Our civil protection service lends small aircraft to rescue teams, who carry lines, radios and medicine over ground that vehicles can't cross.
We need the bare frame of an FPV quadcopter for 13-inch propellers; teams fit their own motors, boards, camera and battery.

1. Supply 2,000 frames a year under a tendered contract. This is a middle-priced product: cost matters, but after stiffness and weight.
2. Each motor has four M4 screws on a 30 mm circle and needs a 12 mm opening under its shaft. With its 330 mm propeller it weighs about 290 g. Seen from above, leave 30 mm of air between propellers, and between propellers and the centre body.
3. Take-off mass is up to 11 kg, of which 6 kg is payload slung under the middle. At full throttle each motor lifts with 54 N, and its seat may rise 6 mm at most.
4. Carry a 1.5 kg battery under 20 mm straps, without slipping, and let its leads reach the boards.
5. Take a board stack 20 mm high on a 30.5 mm square (M3) or a 20 mm square (M2). Give a receiver and a video transmitter places on 20 or 25.5 mm squares (M2). Some teams put a speed controller of 28 x 35 mm on each arm.
6. Hold a 19 mm wide camera by its M2 side screws, ahead of the nose. With no camera fitted, its mounting must not stick out past the body.
7. Without motors, the frame fits a case of 550 x 460 x 70 mm and weighs no more than 700 g.
8. A team must be able to change a broken arm in the field with one hand key, without taking out the boards. We want few kinds of spares.
9. It flies in rain and constant vibration. Screws must neither rust nor work loose.
10. The maker is a small sheet-routing shop. It cuts flat work only, can't form shaped shells, and assembles by hand.

## Design

**What the loads ask**

1. **Full throttle is the main load case.** Hover at 11 kg takes 11 × 9.81 / 4 = 27 N a rotor. The 54 N case is twice that, so payload and battery also count double: 118 N under the middle and 30 N on top.

**Placing four propellers round a long body**

2. **The motors stand wider than they are long.** They sit at x = ±219.7 and y = ±185.5 mm, 575 mm across the diagonal. The propellers clear each other by 41 mm fore and aft and 109 mm across, and clear the nose corners by about 38 mm. A square layout that fills the case's 460 mm puts the motors near ±205 mm. It leaves about 30 mm at the nose, with no margin.

3. **The arms are separate and all alike.** A one-piece cross has no root joints, but one broken arm scraps it and the boards must come out. Tubes are stiff for their weight, but need shaped clamps and motor mounts. A flat arm suits the router, and two of the four simply lie turned over. One spare fits every corner.

**Keeping the rotor seats still**

4. **The arms are 8 mm carbon-epoxy sheet with an 18 mm shank.** The lever from rotor to plate edge is 221 mm.
   - Rise, for a plain 18 mm shank on a rigid root: 54 × 221³ / (3 × 55,000 × 768) = 4.6 mm. The wider stretches reduce it.
   - Stress where the shank meets the root flare: 54 × 214 / 192 = 60 MPa, against 500 MPa along the fibres.
   - At 6 mm thick, the same sum gives 10.9 mm, which fails.
   - Aluminium is stiff enough, but four such arms weigh 4 × 58.7 cm³ × 2.7 = 634 g and leave almost nothing for the rest. Phenolic laminate, at about 7 GPa, lets the seats rise some eight times as far; a frame cut from it must not fly. The program still books the sheet under that name, which must be put right before anyone orders by it.

5. **Two 3 mm plates grip the roots.** Their mid-planes are 11 mm apart. Acting together they are about eighty times as stiff in bending as one 3 mm plate. Thrust bends the arms up, so the clamp plate below takes the pull. The main plate and the roots, which butt on each other, take the push.

6. **The roots butt on both neighbours.** Toes meet on the long centre line and heels on the cross line, so the roots square each other. They close round a 40 x 44 mm well for the heads of the stack screws. Each root has an outer screw, an inner screw that runs on into a standoff, and half of a key screw shared with the arm opposite. These pass through 4.1 mm holes. With M3 screws, at 1,800 N each and a friction of 0.2, one face of a root would hold 2.5 × 1,800 × 0.2 = 900 N. I estimate the demand at 590 to 900 N, so the margin might be nil. Root and brace screws are therefore M4: at equal stress each clamps 1,800 × 8.78 / 5.03 = 3,140 N, and a root face holds 2.5 × 3,140 × 0.2 = 1,570 N. Their nuts, lugs, brace ends and inner standoffs are sized to match, but the standoffs' upper threads are M3, as taller heads would come too near the battery.

7. **Four braces tie the arms into a ring.** A side knock at the rotor has a 229 mm lever about the outer root screw, and the farthest root screw is only 38 mm from it. The braces sit under lugs 161.5 mm inward from the rotor. The lugs keep the brace holes outside the 18 mm shank.

**Boards, battery and camera in one narrow bay**

8. **Eight bought aluminium standoffs, 35 mm long, carry a 2 mm top plate.** The four at the ends are M3 and 5 mm across. The four inner ones are 7 mm across, tapped M4 below and M3 above, and are turned to order. Four 30 mm stack screws rise 26 mm above their nuts, enough for the 20 mm stack and its own nuts. Carbon conducts, so boards must stand clear of it on their own grommets. Slots in the clamp plate let a driver reach the stack from below.

9. **Press nuts stay with the plates.** There are ten in the main plate and sixteen in the braces, so nobody holds a nut under a board. Their holes have no countersink, so the whole head bears: 3,140 / 21.2 mm² = 148 MPa under an M4 nut, and 1,800 / 12.3 mm² = 146 MPa under the four M3 nuts of the stack.

10. **The battery lies on three studded rubber pads.** They are 2.5 mm high and lift it 0.85 mm clear of the screw heads.

11. **The camera hangs between two soft sleeves on the front standoffs.** The ears leave 19.5 mm for the 19 mm camera and put its middle screw line 5 mm ahead of the nose. Swung back and 32 degrees inward, they stay inside the 47 mm body. Fixed brackets need fewer fits, but always stick out.

**Wires**

12. **Wires are tied to slots in both decks.** Motor wires run along the arms. Battery leads use the front 20 mm opening, or the bay's open sides if the battery covers it. Arm and top plate edges are still square in the model; they must be broken on both faces so that they don't cut leads or straps.

**Making 2,000 a year**

- Arms, plates and braces: drilled and routed from bought flat sheet, each in one set-up, but for the clamp plate, which is turned over to round its slots on the second face. Inside corners of the outlines have a radius of 2 mm or more; the 2.5 mm tie slots need a 2 mm cutter.
- Arms get a finishing pass, because the butting faces must be true to the holes.
- Camera holders: injection moulded in TPU. One shape, turned over, serves both sides, so one small mould is enough.
- Pads and feet: die-cut from self-adhesive EPDM sheet and foam.
- Bought: stainless ISO 7380 M3 and M4 screws, stainless press nuts, anodised standoffs.

**Assembly and service**

1. Press four nuts into each brace.
2. Close arms and braces into a ring, pushing each arm in until it butts. Leave the screws snug.
3. Press ten nuts into the main plate and fit the stack screws.
4. Stand the four 20 mm screws in the clamp plate as pilots. Lower the ring over them, then the main plate.
5. Fit the inner standoffs and the other six root screws. Tighten the root screws, then the brace screws, to 2.6 N m with threadlocker. M3 screws get threadlocker too, and 1.1 N m.
6. Fit the end standoffs, camera holders and top plate, then pads and feet.

To change an arm, take out its three root screws and four brace screws, slacken the other root screws and slide it outward. The boards stay in, and all these screws take the same 2.5 mm key, as do the motor's. Refitted screws need fresh threadlocker, which must be added to the kit.

**Check against the brief**

1. Volume: suits the processes. Price: not costed.
2. Motor fit and air gaps: met, with 4.2 mm holes on a 30 mm circle and a 12 mm bore; the smallest gap is about 38 mm against 30 mm.
3. Seat rise: 4.6 mm by the sum above, but root give is extra, so to be tested. Slip at the roots is the first thing to watch, then at the cross braces, where two M4 screws hold 2 × 3,140 × 0.2 = 1,256 N against an estimated 660 N; M3 would hold 720 N. With a 290 g motor and propeller the arm's first mode is near √(54 / 0.0046 / 0.29) / 2π = 32 Hz, so rotors pass through it at about 1,900 rpm. Payload: there is no hook; a sling must pass through the clamp plate's slots. Raw slot edges could cut it and drop the load on someone, so they are rounded to 1 mm on both faces. To be tested, once the plate's strength between the slots is worked out for 118 N.
4. Battery: met in bending, at 30 × 90.3 / 4 / 14 = 48 MPa against 500 MPa, even if the largest moment fell where a strap slot leaves 21 mm of the top plate. Grip to be tested. The middle pad covers most of the front strap slot, so straps go round the plate's edges. The rear pad covers most of the rear lead opening.
5. Boards: the stack fits, and a 32 x 40 mm seat on each arm takes the 28 x 35 mm speed controller. Two places are awkward. Screws for M2 boards aren't supplied. The rear pad covers front holes of the tail pattern, which the receiver or video transmitter needs, so that place isn't met until the pad is made narrower or moved forward. A cross brace lies 8 mm below two rear holes of the main plate, so those screws go in from above.
6. Camera: met for fit and stowing; the sleeves' grip in vibration is to be tested.
7. Case: met, at about 493 x 415 x 60.5 mm. Mass: open; I estimate 653 g from the pieces, and sixteen motor screws of 1.7 g add 27 g, which makes 680 g. That is too near 700 g to call met until a frame is weighed.
8. Arm change: the boards stay in, and one 2.5 mm key does it all, since roots, braces and motors take M4 button heads. With M3 at roots and braces, the motor's M4 screws would need a second key. Sixteen M4 x 12 motor screws come in a bag with each frame. They reach 12 - 8 = 4 mm beyond the arm; this must be checked against the motors' thread depth, as a screw too long runs into the windings. The round inner standoff may also turn with its screw; to be tested, and if it does, it must be keyed to the main plate. Spares: met, with one kind of arm and two of brace.
9. Weather: stainless screws and threadlocker answer rust and loosening; to be tested. Aluminium corrodes against wet carbon, and only the anodising separates them, so the standoffs' ends need a sealant too.
10. Maker's limits: met for the large pieces, which are all flat; the camera holders must be moulded elsewhere.

The foam feet are a further doubt. Root screw heads stand only 4.8 mm off the floor, and a full load may squash the foam that far. A firmer grade must be specified, or the feet made taller.

The model below leaves out the bagged motor screws, as it has no motors for them to hold.

design.py (build123d, millimetres) builds the pieces and their assembly, and ends with product, the parts list, where each made piece names the folder of its shop programs.

FILE: design.py
"""Frame kit: a braced carbon frame for a 13-inch FPV quadcopter, sold without motors or electronics."""

from math import cos, radians, sin, sqrt, tan

from build123d import *


# The nose points to -y. An outline is a list of corners (x, y, radius).

# Materials
# Plates, arms and braces are cut from this hot-pressed sheet: 55 GPa and 500 MPa along the fibres, 1.55 g/cm3
SHEET = "carbon-epoxy sheet, T300 3K twill, 0/90, matte"
BOOKED_AS = "phenolic laminate"

# Layers, from the floor up
FOOT_H = 10
CLAMP_T = 3
BRACE_T = 3
ARM_T = 8
MAIN_T = 3
POST_H = 35
TOP_T = 2
PAD_T = 2.5
ARM_Z = FOOT_H
CLAMP_Z = ARM_Z - CLAMP_T
BRACE_Z = ARM_Z - BRACE_T
MAIN_Z = ARM_Z + ARM_T
POST_Z = MAIN_Z + MAIN_T
TOP_Z = POST_Z + POST_H
PAD_Z = TOP_Z + TOP_T

# Holes and bought hardware
M2_HOLE, M3_HOLE, M4_HOLE = 2.1, 3.2, 4.2
M4_CLOSE = 4.1  # for the ten screws that pin the arm roots
M3, M3_PITCH = 3, 0.5
M4, M4_PITCH = 4, 0.7
LEAD_IN = 0.3
HEADS = {M3: (5.7, 1.65, 0.25, 2.6, 2, 1.1), M4: (7.6, 2.2, 0.35, 3.5, 2.5, 1.3)}  # ISO 7380: diameter, height, rim, crown, socket and its depth
NUT_AF, NUT_HEAD_H = {M3: 5.5, M4: 7}, {M3: 0.8, M4: 2}
NUT_SHANK_H, NUT_PILOT_H, NUT_PILOT_D = 2.8, 0.6, {M3: 4, M4: 5}  # the plain pilot leads the nut in
KNURL_D, KNURL_TEETH = {M3: 4.3, M4: 5.3}, 24  # straight teeth that rise from the pilot's diameter
NUT_HOLE = {M3: 4.2, M4: 5.2}  # only the crests bite, 0.05 deep; the mouth stays square to bear the whole head
PLATE_SCREW_L, BRACE_SCREW_L, ROOT_SCREW_L, POST_SCREW_L, STACK_SCREW_L = 8, 12, 16, 20, 30  # root screws end flush with their nuts, brace screws inside them

# Rotor axes
WHEELBASE = 575
MOTOR_Y = 185.5
MOTOR_X = sqrt((WHEELBASE / 2) ** 2 - MOTOR_Y**2)
ARM_ANGLE = 37  # from the cross axis

# Arm: places along it count from the rotor axis, outward
MOTOR_PCD, MOTOR_BORE = 30, 12  # 4 x M4 on 30, the base of a 42-class outrunner
SPEAR_W, SPEAR_ANGLE, TIP_R = 38, 33, 7.5
SPEAR_BACK, SPEAR_BACK_R = -9.5, 36
SPEAR_FRONT, SPEAR_FRONT_R = 8.5, 28
NECK_W, NECK_END = 28, -19
SEAT_W, SEAT_START, SEAT_END = 32, -87.5, -47.5  # wide enough to seat a single speed controller
SHANK_W = 18
ARM_R = 2.5
FLARE_R = 15
LUG_AT, LUG_W, LUG_BASE, LUG_TOP, LUG_R = -161.5, 35, 20.5, 17, 2
LUG_PITCH, LUG_ROWS = 9.5, 26
ROOT_BOLT_AT = -229
ROOT_HEEL_X, BUTT_R = 28, 0.5  # each root butts on both neighbours without a gap: its toe at x = 0, its heel at y = 0
WELL_X, WELL_Y, WELL_R = 20, 22, 4  # the four roots close round a well for the stack's screw heads and ties
KEY_BOLT_Y = 36.3
FOOT_AT, FOOT_L, FOOT_W = -109, 25, 10

# Braces
SIDE_BRACE_X, SIDE_BRACE_W = 100.3, 13.5
CROSS_BRACE_Y, CROSS_BRACE_W = 101, 10
BRACE_END_L, BRACE_END_W, BRACE_R = 18.5, 9, 2.5

# Standoffs
POST_D, INNER_POST_D, POST_CHAMFER = 5, 7, 0.2
POST_THREAD, POST_DRILLED = 8, 10
FRONT_POST = (18.25, -132.7)
INNER_POST = (15.7, 42.4)
REAR_POST = (10.4, 124.3)

# Lobes of the main and clamp plates, which grip the arm roots
WAIST_W, WAIST_R = 65.5, 4
LOBE_AT, LOBE_R = -221, 4.5
LOBE_SIDE, LOBE_SIDE_ANGLE = -10, 45  # the flank that runs to the waist: its corner across the arm, its slope in plan
LOBE_END, LOBE_END_ANGLE = 8, 25  # the flank that runs to the nose or tail

# Board patterns
STACK, MIDI_STACK, MINI_STACK = 30.5, 25.5, 20  # FPV board squares: M3, M2, M2
TIE_W, TIE_SHORT, TIE_LONG, TIE_PITCH = 2.5, 13.5, 18.5, 8.7
STRAP_L, STRAP_W = 26, 5

# Clamp plate
CLAMP_L = 106.5
ACCESS_W, ACCESS_EDGE_R = 6, 1  # rounded, as the payload's sling runs through these slots

# Main plate
BODY_W = 47
NOSE_Y, NOSE_R, NOSE_ROOT_R = -138.5, 5, 5
NOSE_GAP, NOSE_STEP_Y = 25.5, -129.5
WINDOW_W, WINDOW_Y, WINDOW_R = 21, -105.5, 5
STEP_R = 2
FRONT_MOUNT_Y, FRONT_TIES_Y = -78.7, -77
STACK_TIE_Y, STACK_TIE_L, STACK_TIE_W = 19, 16, 3
MAIN_TAIL_W, MAIN_TAIL_ROOT_R = 41, 8
MAIN_TAIL_TAPER_Y, MAIN_TAIL_Y, MAIN_TAIL_TIP_W, MAIN_TAIL_R = 124, 135, 26, 3
MAIN_FORK_W, MAIN_FORK_Y = 15, 126.5
REAR_MOUNT_Y, REAR_TIES_Y = 87.7, 91
WIRE_HOLE_D, WIRE_HOLES_Y = 12, (66, 112.5)

# Top plate
TOP_NOSE_Y, TOP_NOSE_R = -137.4, 4.7
TOP_NOTCH_W, TOP_NOTCH_Y, NOTCH_R = 27.5, -122, 2
LEAD_HOLE_D, LEAD_HOLE_Y = 20, 59
STRAP_Y = 27
TOP_MOUNT_Y, TOP_TIES_Y = 91.5, 93.6
TOP_TAIL_TAPER_Y, TOP_TAIL_ANGLE, TOP_TAIL_R = 119, 36, 2.5
TOP_FORK_W, TOP_FORK_Y, TOP_EYE_R = 16.5, 110.3, 4

# Battery pads
PAD_L, PAD_W, PAD_R = 45.5, 26.5, 3
PAD_PLACES = ((-89, 0), (-5.5, 90), (67.5, 0))  # y, turn
STUD_PITCH, STUD_BASE, STUD_H, STUD_DRAFT, PAD_RIM = 1.4, 1.1, 0.15, 45, 0.2

# Camera holders: the ear lies along x, and the camera bears on its +y face
CAMERA_GAP = 19.5  # 19 mm micro camera, M2 side screws
HOLDER_D, HOLDER_PLAY = 10, 0.2
HOLDER_BORE, BORE_DRAFT = 5.2, 0.5
GRIP_D, GRIP_L, GRIP_RAMP = 4.85, 8, 1  # a band in the middle of the bore that is stretched over the standoff
HOLDER_H = POST_H - 2 * HOLDER_PLAY
EAR_FACE = FRONT_POST[0] - CAMERA_GAP / 2
EAR_T, EAR_START, EAR_END = 2.2, 4, 17.5
EAR_R = 3
WEB_OUTER, WEB_INNER = (1.5, 4), 6.5
EAR_HOLES_X, EAR_HOLES_ALONG, EAR_HOLES_UP = 10.8, 3.7, 9
STOWED = 32  # set by hand: the ears point back, and this far inward


def on_arm(along, across=0):
    """A place on the rear right arm, in the frame's plan."""
    c, s = cos(radians(ARM_ANGLE)), sin(radians(ARM_ANGLE))
    return MOTOR_X + along * c - across * s, MOTOR_Y + along * s + across * c


def in_arm(x, y):
    """A place of the frame's plan, along and across the rear right arm."""
    c, s = cos(radians(ARM_ANGLE)), sin(radians(ARM_ANGLE))
    return (x - MOTOR_X) * c + (y - MOTOR_Y) * s, (y - MOTOR_Y) * c - (x - MOTOR_X) * s


def line_at(point, angle, x=None, y=None):
    """Where the line through a point at an angle reaches x, or y."""
    slope = tan(radians(angle))
    return (x, point[1] + (x - point[0]) * slope) if y is None else (point[0] + (y - point[1]) / slope, y)


def pair(x, y):
    return [(-x, y), (x, y)]


def four(x, y):
    return pair(x, -y) + pair(x, y)


def other_side(corners):
    return [(-x, y, r) for x, y, r in reversed(corners)]


def other_end(corners):
    return [(x, -y, r) for x, y, r in reversed(corners)]


def outline(corners):
    """A face with straight edges between rounded corners."""
    with BuildSketch() as sketch:
        with BuildLine():
            FilletPolyline([(x, y) for x, y, _ in corners], radius=[r for _, _, r in corners], close=True)
        make_face()
    return sketch.sketch


SIDE_CORNER, END_CORNER = on_arm(LOBE_AT, LOBE_SIDE), on_arm(LOBE_AT, LOBE_END)
LOBE = [(*line_at(SIDE_CORNER, LOBE_SIDE_ANGLE, x=WAIST_W / 2), WAIST_R), (*SIDE_CORNER, LOBE_R), (*END_CORNER, LOBE_R)]
ROOT_BOLTS = four(*on_arm(ROOT_BOLT_AT))
KEY_BOLTS = [(0, -KEY_BOLT_Y), (0, KEY_BOLT_Y)]
STACK_BOLTS = four(STACK / 2, STACK / 2)  # heads run home under the main plate
INNER_POSTS = four(*INNER_POST)
END_POSTS = pair(*FRONT_POST) + pair(*REAR_POST)
ARM_NUTS = ROOT_BOLTS + KEY_BOLTS
SIDE_LUG = [on_arm(LUG_AT + k * LUG_PITCH / 2, -LUG_ROWS / 2) for k in (-1, 1)]
CROSS_LUG = [on_arm(LUG_AT + k * LUG_PITCH / 2, LUG_ROWS / 2) for k in (-1, 1)]
BRACE_BOLTS = [place for hole in SIDE_LUG + CROSS_LUG for place in four(*hole)]
SIDE_BRACE_NUTS = [(x - SIDE_BRACE_X, k * y) for k in (-1, 1) for x, y in SIDE_LUG]
CROSS_BRACE_NUTS = [(k * x, y - CROSS_BRACE_Y) for k in (-1, 1) for x, y in CROSS_LUG]


def board_mount(y, squares):
    """Holes for boards of several sizes, on one centre."""
    with BuildSketch() as sketch:
        with Locations((0, y)):
            for square in squares:
                with GridLocations(square, square, 2, 2):
                    Circle((M3_HOLE if square == STACK else M2_HOLE) / 2)
    return sketch.sketch


def tie_slots(y):
    """Three slots for cable ties."""
    with BuildSketch() as sketch:
        with Locations((0, y)):
            SlotOverall(TIE_LONG, TIE_W)
            with GridLocations(0, 2 * TIE_PITCH, 1, 2):
                SlotOverall(TIE_SHORT, TIE_W)
    return sketch.sketch


def make_arm():
    """One arm serves all four corners: two of them lie turned over."""
    edge = [
        (LUG_AT - LUG_BASE / 2, SHANK_W / 2, ARM_R),
        (LUG_AT - LUG_TOP / 2, LUG_W / 2, LUG_R),
        (LUG_AT + LUG_TOP / 2, LUG_W / 2, LUG_R),
        (LUG_AT + LUG_BASE / 2, SHANK_W / 2, ARM_R),
        (SEAT_START, SHANK_W / 2, ARM_R),
        (SEAT_START, SEAT_W / 2, ARM_R),
        (SEAT_END, SEAT_W / 2, ARM_R),
        (SEAT_END + (SEAT_W - NECK_W) / 2, NECK_W / 2, ARM_R),
        (NECK_END, NECK_W / 2, ARM_R),
        (SPEAR_BACK, SPEAR_W / 2, SPEAR_BACK_R),
        (SPEAR_FRONT, SPEAR_W / 2, SPEAR_FRONT_R),
    ]
    tip = [(*line_at((SPEAR_FRONT, SPEAR_W / 2), -SPEAR_ANGLE, y=0), TIP_R)]
    root = [
        (*line_at((LOBE_AT, LOBE_SIDE), LOBE_SIDE_ANGLE - ARM_ANGLE, y=-SHANK_W / 2), FLARE_R),
        (*in_arm(*line_at(SIDE_CORNER, LOBE_SIDE_ANGLE, x=ROOT_HEEL_X)), ARM_R),
        (*in_arm(ROOT_HEEL_X, 0), BUTT_R),
        (*in_arm(WELL_X, 0), BUTT_R),
        (*in_arm(WELL_X, WELL_Y), WELL_R),
        (*in_arm(0, WELL_Y), BUTT_R),
        (*in_arm(*line_at(END_CORNER, LOBE_END_ANGLE, x=0)), BUTT_R),
        (*line_at((LOBE_AT, LOBE_END), LOBE_END_ANGLE - ARM_ANGLE, y=SHANK_W / 2), FLARE_R),
    ]
    with BuildPart() as arm:
        extrude(outline(edge + tip + other_end(edge) + root), amount=ARM_T, dir=(0, 0, 1))
        Hole(MOTOR_BORE / 2)
        with PolarLocations(MOTOR_PCD / 2, 4, start_angle=45):
            Hole(M4_HOLE / 2)
        with Locations((LUG_AT, 0)), GridLocations(LUG_PITCH, LUG_ROWS, 2, 2):
            Hole(M4_HOLE / 2)
        with Locations((ROOT_BOLT_AT, 0), in_arm(*INNER_POST)):
            Hole(M4_CLOSE / 2)
        with Locations(in_arm(0, KEY_BOLT_Y)):  # half of the key bolt's hole lies in each root
            Hole(M4_CLOSE / 2)
    return arm.part


def make_main_plate():
    """Lies on the arms and carries the boards, the standoffs and ten press nuts."""
    step = (NOSE_GAP - WINDOW_W) / 2
    nose = [
        (WINDOW_W / 2, WINDOW_Y, WINDOW_R),
        (WINDOW_W / 2, NOSE_STEP_Y + step, STEP_R),
        (NOSE_GAP / 2, NOSE_STEP_Y, STEP_R),
        (NOSE_GAP / 2, NOSE_Y, NOSE_R),
        (BODY_W / 2, NOSE_Y, NOSE_R),
    ]
    front_lobe = other_end(LOBE + [(*line_at(END_CORNER, LOBE_END_ANGLE, x=BODY_W / 2), NOSE_ROOT_R)])
    tail = [
        (*line_at(END_CORNER, LOBE_END_ANGLE, x=MAIN_TAIL_W / 2), MAIN_TAIL_ROOT_R),
        (MAIN_TAIL_W / 2, MAIN_TAIL_TAPER_Y, MAIN_TAIL_R),
        (MAIN_TAIL_TIP_W / 2, MAIN_TAIL_Y, MAIN_TAIL_R),
        (MAIN_FORK_W / 2, MAIN_TAIL_Y, MAIN_TAIL_R),
        (MAIN_FORK_W / 2, MAIN_FORK_Y, STEP_R),
    ]
    half = nose + front_lobe + LOBE + tail
    with BuildPart() as plate:
        extrude(outline(half + other_side(half)), amount=MAIN_T, dir=(0, 0, 1))
        with BuildSketch():
            add(board_mount(FRONT_MOUNT_Y, (STACK, MIDI_STACK, MINI_STACK)))
            add(board_mount(0, (MINI_STACK,)))
            add(board_mount(REAR_MOUNT_Y, (STACK,)))
            add(tie_slots(FRONT_TIES_Y))
            add(tie_slots(REAR_TIES_Y))
            SlotOverall(STRAP_L, STRAP_W)
            with GridLocations(0, 2 * STACK_TIE_Y, 1, 2):
                SlotOverall(STACK_TIE_L, STACK_TIE_W)
            with Locations(*[(0, y) for y in WIRE_HOLES_Y]):
                Circle(WIRE_HOLE_D / 2)
        extrude(amount=MAIN_T, mode=Mode.SUBTRACT)
        with Locations(*END_POSTS):
            Hole(M3_HOLE / 2)
        with Locations(*INNER_POSTS):
            Hole(M4_CLOSE / 2)
        with Locations(*STACK_BOLTS):
            Hole(NUT_HOLE[M3] / 2)
        with Locations(*ARM_NUTS):
            Hole(NUT_HOLE[M4] / 2)
    return plate.part


def make_clamp_plate():
    """Closes the arm roots from below; its slots let a driver reach the screws of a 20 or 30.5 mm stack."""
    quarter = LOBE + [(*line_at(END_CORNER, LOBE_END_ANGLE, y=CLAMP_L / 2), WAIST_R)]
    half = other_end(quarter) + quarter
    inner, outer = MINI_STACK / sqrt(2), STACK / sqrt(2)
    with BuildPart() as plate:
        extrude(outline(half + other_side(half)), amount=CLAMP_T, dir=(0, 0, 1))
        with BuildSketch():
            with PolarLocations((inner + outer) / 2, 4, start_angle=45):
                SlotCenterToCenter(outer - inner, ACCESS_W)
        extrude(amount=CLAMP_T, mode=Mode.SUBTRACT)
        slot_edges = [e for e in plate.edges() if e.center().length < outer + ACCESS_W]
        fillet([e for e in slot_edges if abs(e.center().Z - CLAMP_T / 2) > 0.1], ACCESS_EDGE_R)
        with Locations(*ROOT_BOLTS, *KEY_BOLTS, *INNER_POSTS):
            Hole(M4_CLOSE / 2)
    return plate.part


def make_top_plate():
    """Roofs the bay and carries the battery."""
    half = [
        (TOP_NOTCH_W / 2, TOP_NOTCH_Y, NOTCH_R),
        (TOP_NOTCH_W / 2, TOP_NOSE_Y, TOP_NOSE_R),
        (BODY_W / 2, TOP_NOSE_Y, TOP_NOSE_R),
        (BODY_W / 2, TOP_TAIL_TAPER_Y, TOP_TAIL_R),
        (*line_at((BODY_W / 2, TOP_TAIL_TAPER_Y), 90 + TOP_TAIL_ANGLE, x=TOP_FORK_W / 2), TOP_TAIL_R),
        (TOP_FORK_W / 2, TOP_FORK_Y, NOTCH_R),
    ]
    with BuildPart() as plate:
        with BuildSketch() as shape:
            add(outline(half + other_side(half)))
            with Locations(*pair(*REAR_POST)):
                Circle(TOP_EYE_R)
            eyes = shape.vertices().filter_by_position(Axis.Y, REAR_POST[1] - TOP_EYE_R, REAR_POST[1] + TOP_EYE_R)
            fillet([v for v in eyes if abs(abs(v.X) - TOP_FORK_W / 2) < 0.01], STEP_R)
        extrude(amount=TOP_T, dir=(0, 0, 1))
        with BuildSketch():
            with GridLocations(0, 2 * LEAD_HOLE_Y, 1, 2):
                Circle(LEAD_HOLE_D / 2)
            with GridLocations(0, 2 * STRAP_Y, 1, 2):
                SlotOverall(STRAP_L, STRAP_W)
            add(board_mount(TOP_MOUNT_Y, (STACK, MIDI_STACK, MINI_STACK)))
            add(tie_slots(TOP_TIES_Y))
        extrude(amount=TOP_T, mode=Mode.SUBTRACT)
        with Locations(*INNER_POSTS, *END_POSTS):
            Hole(M3_HOLE / 2)
    return plate.part


def brace_end(side, inner_edge, outer_edge):
    """Corners of a brace's end, which lies square under the lug on that side of the arm."""
    across = side * (LUG_ROWS - BRACE_END_W) / 2
    near, far = on_arm(LUG_AT - BRACE_END_L / 2, across), on_arm(LUG_AT + BRACE_END_L / 2, across)
    return [
        (*line_at(near, ARM_ANGLE + 90, **inner_edge), STEP_R),
        (*near, BRACE_R),
        (*far, BRACE_R),
        (*line_at(far, ARM_ANGLE + 90, **outer_edge), BRACE_R),
    ]


def brace(corners, nuts):
    with BuildPart() as strip:
        extrude(outline(corners), amount=BRACE_T, dir=(0, 0, 1))
        with Locations(*nuts):
            Hole(NUT_HOLE[M4] / 2)
    return strip.part


def make_side_brace():
    """Ties a front arm to a rear arm."""
    end = brace_end(-1, {"x": SIDE_BRACE_X - SIDE_BRACE_W / 2}, {"x": SIDE_BRACE_X + SIDE_BRACE_W / 2})
    end = [(x - SIDE_BRACE_X, y, r) for x, y, r in end]
    return brace(end + other_end(end), SIDE_BRACE_NUTS)


def make_cross_brace():
    """Ties a left arm to a right arm, under the body."""
    end = brace_end(1, {"y": CROSS_BRACE_Y - CROSS_BRACE_W / 2}, {"y": CROSS_BRACE_Y + CROSS_BRACE_W / 2})
    end = [(x, y - CROSS_BRACE_Y, r) for x, y, r in end]
    return brace(end + other_side(end), CROSS_BRACE_NUTS)


def post_end(d, thread, pitch):
    """Half of a standoff's end as (radius, z), from its rim to the bottom of the drilling."""
    core = (thread - pitch) / 2
    return [
        (d / 2, POST_CHAMFER),
        (d / 2 - POST_CHAMFER, 0),
        (thread / 2 + POST_CHAMFER, 0),
        (thread / 2, POST_CHAMFER),
        (thread / 2, POST_THREAD),
        (core, POST_THREAD),
        (core, POST_DRILLED),
        (0, POST_DRILLED + core / tan(radians(59))),
    ]


def make_standoff(d, thread, pitch):
    """Bought round standoff; the thread given is the lower one, and the upper one is M3."""
    lower, upper = post_end(d, thread, pitch), post_end(d, M3, M3_PITCH)
    with BuildPart() as post:
        with BuildSketch(Plane.XZ):
            Polygon(*lower, *[(r, POST_H - z) for r, z in reversed(upper)], align=None)
        revolve(axis=Axis.Z)
    return post.part


def holder_bore():
    """Half of the sleeve's bore as (radius, z), from the middle of the grip band to one mouth."""
    mouth = HOLDER_BORE / 2 + (HOLDER_H / 2 - LEAD_IN - GRIP_L / 2 - GRIP_RAMP) * tan(radians(BORE_DRAFT))
    return [
        (GRIP_D / 2, 0),
        (GRIP_D / 2, GRIP_L / 2),
        (HOLDER_BORE / 2, GRIP_L / 2 + GRIP_RAMP),
        (mouth, HOLDER_H / 2 - LEAD_IN),
        (mouth + LEAD_IN, HOLDER_H / 2),
        (0, HOLDER_H / 2),
    ]


def make_camera_holder():
    """A soft sleeve that turns stiffly on a front standoff; turned over, it serves the other side."""
    back = EAR_FACE - EAR_T
    with BuildPart() as holder:
        with BuildSketch():
            Circle(HOLDER_D / 2)
            Polygon((0, 0), (HOLDER_D / 2, 0), (WEB_INNER, back), (EAR_END, back), (EAR_END, EAR_FACE), (EAR_START, EAR_FACE), WEB_OUTER, align=None)
        extrude(amount=HOLDER_H / 2, both=True)
        fillet(holder.edges().filter_by(Axis.Y).group_by(Axis.X)[-1], EAR_R)
        with BuildSketch(Plane.XZ):
            Polygon(*holder_bore()[1:], *[(r, -z) for r, z in reversed(holder_bore()[1:])], align=None)
        revolve(axis=Axis.Z, mode=Mode.SUBTRACT)
        with Locations(Plane.XZ), Locations((EAR_HOLES_X, 0)):
            with GridLocations(EAR_HOLES_ALONG, 0, 2, 1):
                Hole(M2_HOLE / 2)
            with GridLocations(0, EAR_HOLES_UP, 1, 2):
                Hole(M2_HOLE / 2)
    return holder.part


def make_battery_pad():
    """Cut from self-adhesive rubber sheet, with a field of fine studs that grips the battery."""
    step = STUD_PITCH / sqrt(2)
    reach = PAD_RIM + STUD_BASE / sqrt(2)
    columns, rows = int((PAD_L / 2 - reach) / step), int((PAD_W / 2 - reach) / step)
    studs = [
        (i * step, j * step, PAD_T - STUD_H)
        for i in range(-columns, columns + 1)
        for j in range(-rows, rows + 1)
        if (i + j) % 2 and abs(i) + abs(j) < columns + rows - 1
    ]
    with BuildPart() as stud:
        with BuildSketch():
            Rectangle(STUD_BASE, STUD_BASE, rotation=45)
        extrude(amount=STUD_H, taper=STUD_DRAFT)
    with BuildPart() as pad:
        with BuildSketch():
            RectangleRounded(PAD_L, PAD_W, PAD_R)
        extrude(amount=PAD_T - STUD_H)
        with Locations(*studs):
            add(stud.part)
    return pad.part


def make_foot():
    """Self-adhesive foam."""
    with BuildPart() as foot:
        with BuildSketch():
            SlotOverall(FOOT_L, FOOT_W)
        extrude(amount=FOOT_H)
    return foot.part


def make_screw(d, length):
    """ISO 7380 button head screw."""
    head_d, head_h, rim, crown, socket_af, socket_depth = HEADS[d]
    with BuildPart() as screw:
        with BuildSketch(Plane.XZ):
            with BuildLine():
                Polyline((crown / 2, head_h), (0, head_h), (0, -length), (d / 2 - LEAD_IN, -length), (d / 2, LEAD_IN - length), (d / 2, 0), (head_d / 2, 0), (head_d / 2, rim))
                RadiusArc((head_d / 2, rim), (crown / 2, head_h), -d)
            make_face()
        revolve(axis=Axis.Z)
        with BuildSketch(Plane.XY.offset(head_h)):
            RegularPolygon(socket_af / 2, 6, major_radius=False)
        extrude(amount=-socket_depth, mode=Mode.SUBTRACT)
    return screw.part


def make_press_nut(d):
    """Press nut with a hexagon head; its knurled shank points to -z."""
    with BuildPart() as nut:
        with BuildSketch():
            Circle(NUT_PILOT_D[d] / 2)
        extrude(amount=-NUT_SHANK_H)
        chamfer(nut.edges().sort_by(Axis.Z)[0], LEAD_IN)
        with BuildSketch():
            Polygon(*[Vector((KNURL_D[d] if k % 2 else NUT_PILOT_D[d]) / 2, 0).rotate(Axis.Z, k * 180 / KNURL_TEETH) for k in range(2 * KNURL_TEETH)], align=None)
        extrude(amount=NUT_PILOT_H - NUT_SHANK_H)
        with BuildSketch():
            RegularPolygon(NUT_AF[d] / 2, 6, major_radius=False)
        extrude(amount=NUT_HEAD_H[d])
        Hole(d / 2)
    return nut.part


def upright(places, z):
    return [Location((x, y, z)) for x, y in places]


def inverted(places, z):
    return [Location((x, y, z), (180, 0, 0)) for x, y in places]


def copies(piece, first, last):
    return [f"{piece}-{n}" for n in range(first, last + 1)]


if __name__ == "__main__":
    arm, foot, pad = make_arm(), make_foot(), make_battery_pad()
    side_brace, cross_brace = make_side_brace(), make_cross_brace()
    standoff, inner_standoff = make_standoff(POST_D, M3, M3_PITCH), make_standoff(INNER_POST_D, M4, M4_PITCH)
    holder, nut, large_nut = make_camera_holder(), make_press_nut(M3), make_press_nut(M4)
    plate_screw, stack_screw = [make_screw(M3, length) for length in (PLATE_SCREW_L, STACK_SCREW_L)]
    brace_screw, root_screw, post_screw = [make_screw(M4, length) for length in (BRACE_SCREW_L, ROOT_SCREW_L, POST_SCREW_L)]

    # Front left, front right, rear left, rear right
    headings = (180 + ARM_ANGLE, -ARM_ANGLE, 180 - ARM_ANGLE, ARM_ANGLE)
    rotors = [Location((x, y, 0), heading) for (x, y), heading in zip(four(MOTOR_X, MOTOR_Y), headings)]
    face_up, face_down = Location((0, 0, ARM_Z)), Location((0, 0, MAIN_Z), (180, 0, 0))
    left_post, right_post = [(x, y, POST_Z + POST_H / 2) for x, y in pair(*FRONT_POST)]

    assembly = Compound(children=[
        Location((0, 0, MAIN_Z)) * make_main_plate(),  # Main plate-1
        Location((0, 0, CLAMP_Z)) * make_clamp_plate(),  # Clamp plate-1
        Location((0, 0, TOP_Z)) * make_top_plate(),  # Top plate-1
        *[rotor * lay * arm for rotor, lay in zip(rotors, (face_up, face_down, face_down, face_up))],  # Arm
        Location((-SIDE_BRACE_X, 0, BRACE_Z), 180) * side_brace,  # Side brace-1
        Location((SIDE_BRACE_X, 0, BRACE_Z)) * side_brace,  # Side brace-2
        Location((0, -CROSS_BRACE_Y, BRACE_Z), 180) * cross_brace,  # Cross brace-1
        Location((0, CROSS_BRACE_Y, BRACE_Z)) * cross_brace,  # Cross brace-2
        *[place * standoff for place in upright(END_POSTS, POST_Z)],  # Standoff
        *[place * inner_standoff for place in upright(INNER_POSTS, POST_Z)],  # Inner standoff
        Location(left_post, 90 - STOWED) * holder,  # Camera holder-1
        Location(right_post, 90 + STOWED) * Rot(180, 0, 0) * holder,  # Camera holder-2
        *[Location((0, y, PAD_Z), turn) * pad for y, turn in PAD_PLACES],  # Battery pad
        *[rotor * Location((FOOT_AT, 0, 0)) * foot for rotor in rotors],  # Foot
        *[place * nut for place in upright(STACK_BOLTS, POST_Z)],  # Press nut
        *[place * large_nut for place in upright(ARM_NUTS, POST_Z) + inverted(BRACE_BOLTS, BRACE_Z)],  # Large press nut
        *[place * stack_screw for place in inverted(STACK_BOLTS, MAIN_Z)],  # Stack screw
        *[place * root_screw for place in inverted(ROOT_BOLTS + KEY_BOLTS, CLAMP_Z)],  # Root screw
        *[place * post_screw for place in inverted(INNER_POSTS, CLAMP_Z)],  # Post screw
        *[place * brace_screw for place in upright(BRACE_BOLTS, MAIN_Z)],  # Brace screw
        *[place * plate_screw for place in inverted(END_POSTS, MAIN_Z) + upright(END_POSTS + INNER_POSTS, PAD_Z)],  # Plate screw
    ])

    carbon = {"material": BOOKED_AS, "stock": SHEET, "finish": "#3c3c3f plastic"}
    brace_of = [f"Side brace-{1 + (x > 0)}" if abs(x) > abs(y) else f"Cross brace-{1 + (y > 0)}" for x, y in BRACE_BOLTS]
    main_nuts = copies("Press nut", 1, len(STACK_BOLTS)) + copies("Large press nut", 1, len(ARM_NUTS))
    brace_nuts = copies("Large press nut", len(ARM_NUTS) + 1, len(ARM_NUTS) + len(BRACE_BOLTS))
    up, down = [0, 0, 1], [0, 0, -1]
    forward = {"left holder swivel": 180 + STOWED, "right holder swivel": 180 + STOWED}

    def with_nuts(strip):
        nuts = [name for name, owner in zip(brace_nuts, brace_of) if owner == strip]
        return {"group": f"{strip} with nuts", "steps": [{"put": [strip]}, {"put": nuts, "from": down, "travel": 10}]}

    def lug_screws(strip, n):
        """The two screws that tie a brace to Arm-n."""
        screws = list(zip(copies("Brace screw", 1, len(BRACE_BOLTS)), brace_of))[n - 1::4]
        return {"put": [name for name, owner in screws if owner == strip], "from": up, "travel": 20}

    def butted(n):
        """Arm-n is laid on its brace and pushed inward until its root butts."""
        return {"put": [f"Arm-{n}"], "path": [list(Vector(5, 0).rotate(Axis.Z, headings[n - 1])), [0, 0, 20]]}

    # Each brace, the arm that it is screwed to first, and the arm that follows
    links = (("Side brace-1", 1, 3), ("Cross brace-2", 3, 4), ("Side brace-2", 4, 2), ("Cross brace-1", 2, 1))
    ring = [{"put": ["Arm-1"]}]
    for strip, first, second in links:
        ring += [{"put": [f"@{strip} with nuts"], "from": down, "travel": 20}, lug_screws(strip, first)]
        ring += [butted(second)] * (second != 1) + [lug_screws(strip, second)]

    product = {
        "name": "PT13 13-inch carbon FPV quadcopter frame",
        "yearly": 2000,
        "pieces": {
            "Main plate": {"folder": "main_plate", **carbon},
            "Clamp plate": {"folder": "clamp_plate", **carbon},
            "Top plate": {"folder": "top_plate", **carbon},
            "Arm": {"folder": "arm", **carbon},
            "Side brace": {"folder": "side_brace", **carbon},
            "Cross brace": {"folder": "cross_brace", **carbon},
            "Standoff": {"bought": f"round standoff M3 x {POST_H}, {POST_D} across, female-female", "material": "aluminium 6061-T6", "finish": "black anodised", "grams": 1.5, "threads": [
                {"male": False, "d": M3, "pitch": M3_PITCH, "from": [0, 0, 0], "to": [0, 0, POST_THREAD]},
                {"male": False, "d": M3, "pitch": M3_PITCH, "from": [0, 0, POST_H], "to": [0, 0, POST_H - POST_THREAD]}]},
            "Inner standoff": {"bought": f"round standoff M4 / M3 x {POST_H}, {INNER_POST_D} across, female-female, turned to order", "material": "aluminium 6061-T6", "finish": "black anodised", "grams": 3.1, "threads": [
                {"male": False, "d": M4, "pitch": M4_PITCH, "from": [0, 0, 0], "to": [0, 0, POST_THREAD]},
                {"male": False, "d": M3, "pitch": M3_PITCH, "from": [0, 0, POST_H], "to": [0, 0, POST_H - POST_THREAD]}]},
            "Camera holder": {"folder": "camera_holder", "material": "TPU", "finish": "#2a2a2c plastic"},
            "Battery pad": {"folder": "battery_pad", "material": "rubber EPDM", "finish": "black rubber"},
            "Foot": {"folder": "foot", "material": "foam", "finish": "black foam"},
            "Press nut": {"bought": f"knurled press nut M3 for a {NUT_HOLE[M3]} hole, hexagon head {NUT_AF[M3]} x {NUT_HEAD_H[M3]}", "material": "stainless steel 304", "finish": "stainless steel", "grams": 0.3, "threads": [
                {"male": False, "d": M3, "pitch": M3_PITCH, "from": [0, 0, NUT_HEAD_H[M3]], "to": [0, 0, -NUT_SHANK_H]}]},
            "Large press nut": {"bought": f"knurled press nut M4 for a {NUT_HOLE[M4]} hole, hexagon head {NUT_AF[M4]} x {NUT_HEAD_H[M4]}", "material": "stainless steel 304", "finish": "stainless steel", "grams": 0.65, "threads": [
                {"male": False, "d": M4, "pitch": M4_PITCH, "from": [0, 0, NUT_HEAD_H[M4]], "to": [0, 0, -NUT_SHANK_H]}]},
            "Stack screw": {"bought": f"ISO7380 M3x{STACK_SCREW_L}", "finish": "stainless steel"},
            "Root screw": {"bought": f"ISO7380 M4x{ROOT_SCREW_L}", "finish": "stainless steel"},
            "Post screw": {"bought": f"ISO7380 M4x{POST_SCREW_L}", "finish": "stainless steel"},
            "Brace screw": {"bought": f"ISO7380 M4x{BRACE_SCREW_L}", "finish": "stainless steel"},
            "Plate screw": {"bought": f"ISO7380 M3x{PLATE_SCREW_L}", "finish": "stainless steel"},
        },
        "bodies": {"frame": ["Main plate-1"], "left holder": ["Camera holder-1"], "right holder": ["Camera holder-2"]},
        # Screws are A2-70, run home to 1.1 N m as M3 (1800 N each) and 2.6 N m as M4 (3140 N each); medium threadlocker, which is not listed as a join, holds them against vibration
        "joins": [
            *[[name, "Main plate-1", "press"] for name in main_nuts],
            *[[name, strip, "press"] for name, strip in zip(brace_nuts, brace_of)],
            *[[name, "Top plate-1", "glue"] for name in copies("Battery pad", 1, 3)],
            *[[name, under, "glue"] for name, under in zip(copies("Foot", 1, 4), copies("Arm", 1, 4))],
        ],
        # The kit has no drives, boards or cables: the buyer bolts a motor to each of the four rotor seats.
        "joints": [
            {"name": "left holder swivel", "type": "hinge", "on": "frame", "moves": "left holder", "at": left_post, "axis": up, "holds_by": ["Camera holder-1", "Standoff-1"]},
            {"name": "right holder swivel", "type": "hinge", "on": "frame", "moves": "right holder", "at": right_post, "axis": down, "holds_by": ["Camera holder-2", "Standoff-2"]},
        ],
        # Arms and braces are closed into a ring first, one piece at a time, with their screws only snug; the butting roots square it.
        # The four post screws stand in the clamp plate as pilots for the ring and the main plate. The brace screws are run home after the root screws.
        "order": [
            *[with_nuts(strip) for strip, _, _ in links],
            {"group": "ring", "steps": ring},
            {"group": "main plate with nuts", "steps": [
                {"put": ["Main plate-1"]},
                {"put": main_nuts, "from": up, "travel": 10},
                {"put": copies("Stack screw", 1, 4), "from": down, "travel": 35}]},
            {"put": ["Clamp plate-1"]},
            {"put": copies("Post screw", 1, 4), "from": down, "travel": 25},
            {"put": ["@ring"], "from": up, "travel": 30},
            {"put": ["@main plate with nuts"], "from": up, "travel": 20},
            {"put": copies("Inner standoff", 1, 4), "from": up, "travel": 15},
            {"put": copies("Root screw", 1, 6), "from": down, "travel": 20},
            {"put": copies("Standoff", 1, 4), "from": up, "travel": 15},
            {"put": copies("Plate screw", 1, 4), "from": down, "travel": 15},
            {"put": copies("Camera holder", 1, 2), "from": up, "travel": 40},
            {"put": ["Top plate-1"], "from": up, "travel": 20},
            {"put": copies("Plate screw", 5, 12), "from": up, "travel": 15},
            {"put": copies("Battery pad", 1, 3), "from": up, "travel": 15},
            {"put": copies("Foot", 1, 4), "from": down, "travel": 15},
        ],
        "show": [
            {"move": forward, "seconds": 2.5},
            {"move": forward, "seconds": 1},
            {"move": {"left holder swivel": 0, "right holder swivel": 0}, "seconds": 2.5},
        ],
        "tools": [{"on": "Clamp plate-1", "at": [0, 0, CLAMP_Z], "payload_kg": 6}],
        "carries": [{"on": copies("Battery pad", 1, 3), "newtons": 15}],  # an eight-cell 7.5 Ah pack
        "spec": {
            "size": [493.3, 415.8, PAD_Z + PAD_T],
            "grams": 653,
            "loads": [{"on": name, "newtons": 54, "way": up, "at": [x, y, MAIN_Z]} for name, (x, y) in zip(copies("Arm", 1, 4), four(MOTOR_X, MOTOR_Y))],
            "mates": [["Main plate-1", f"holes {STACK}"], *[[name, f"PCD {MOTOR_PCD}"] for name in copies("Arm", 1, 4)]],
        },
    }
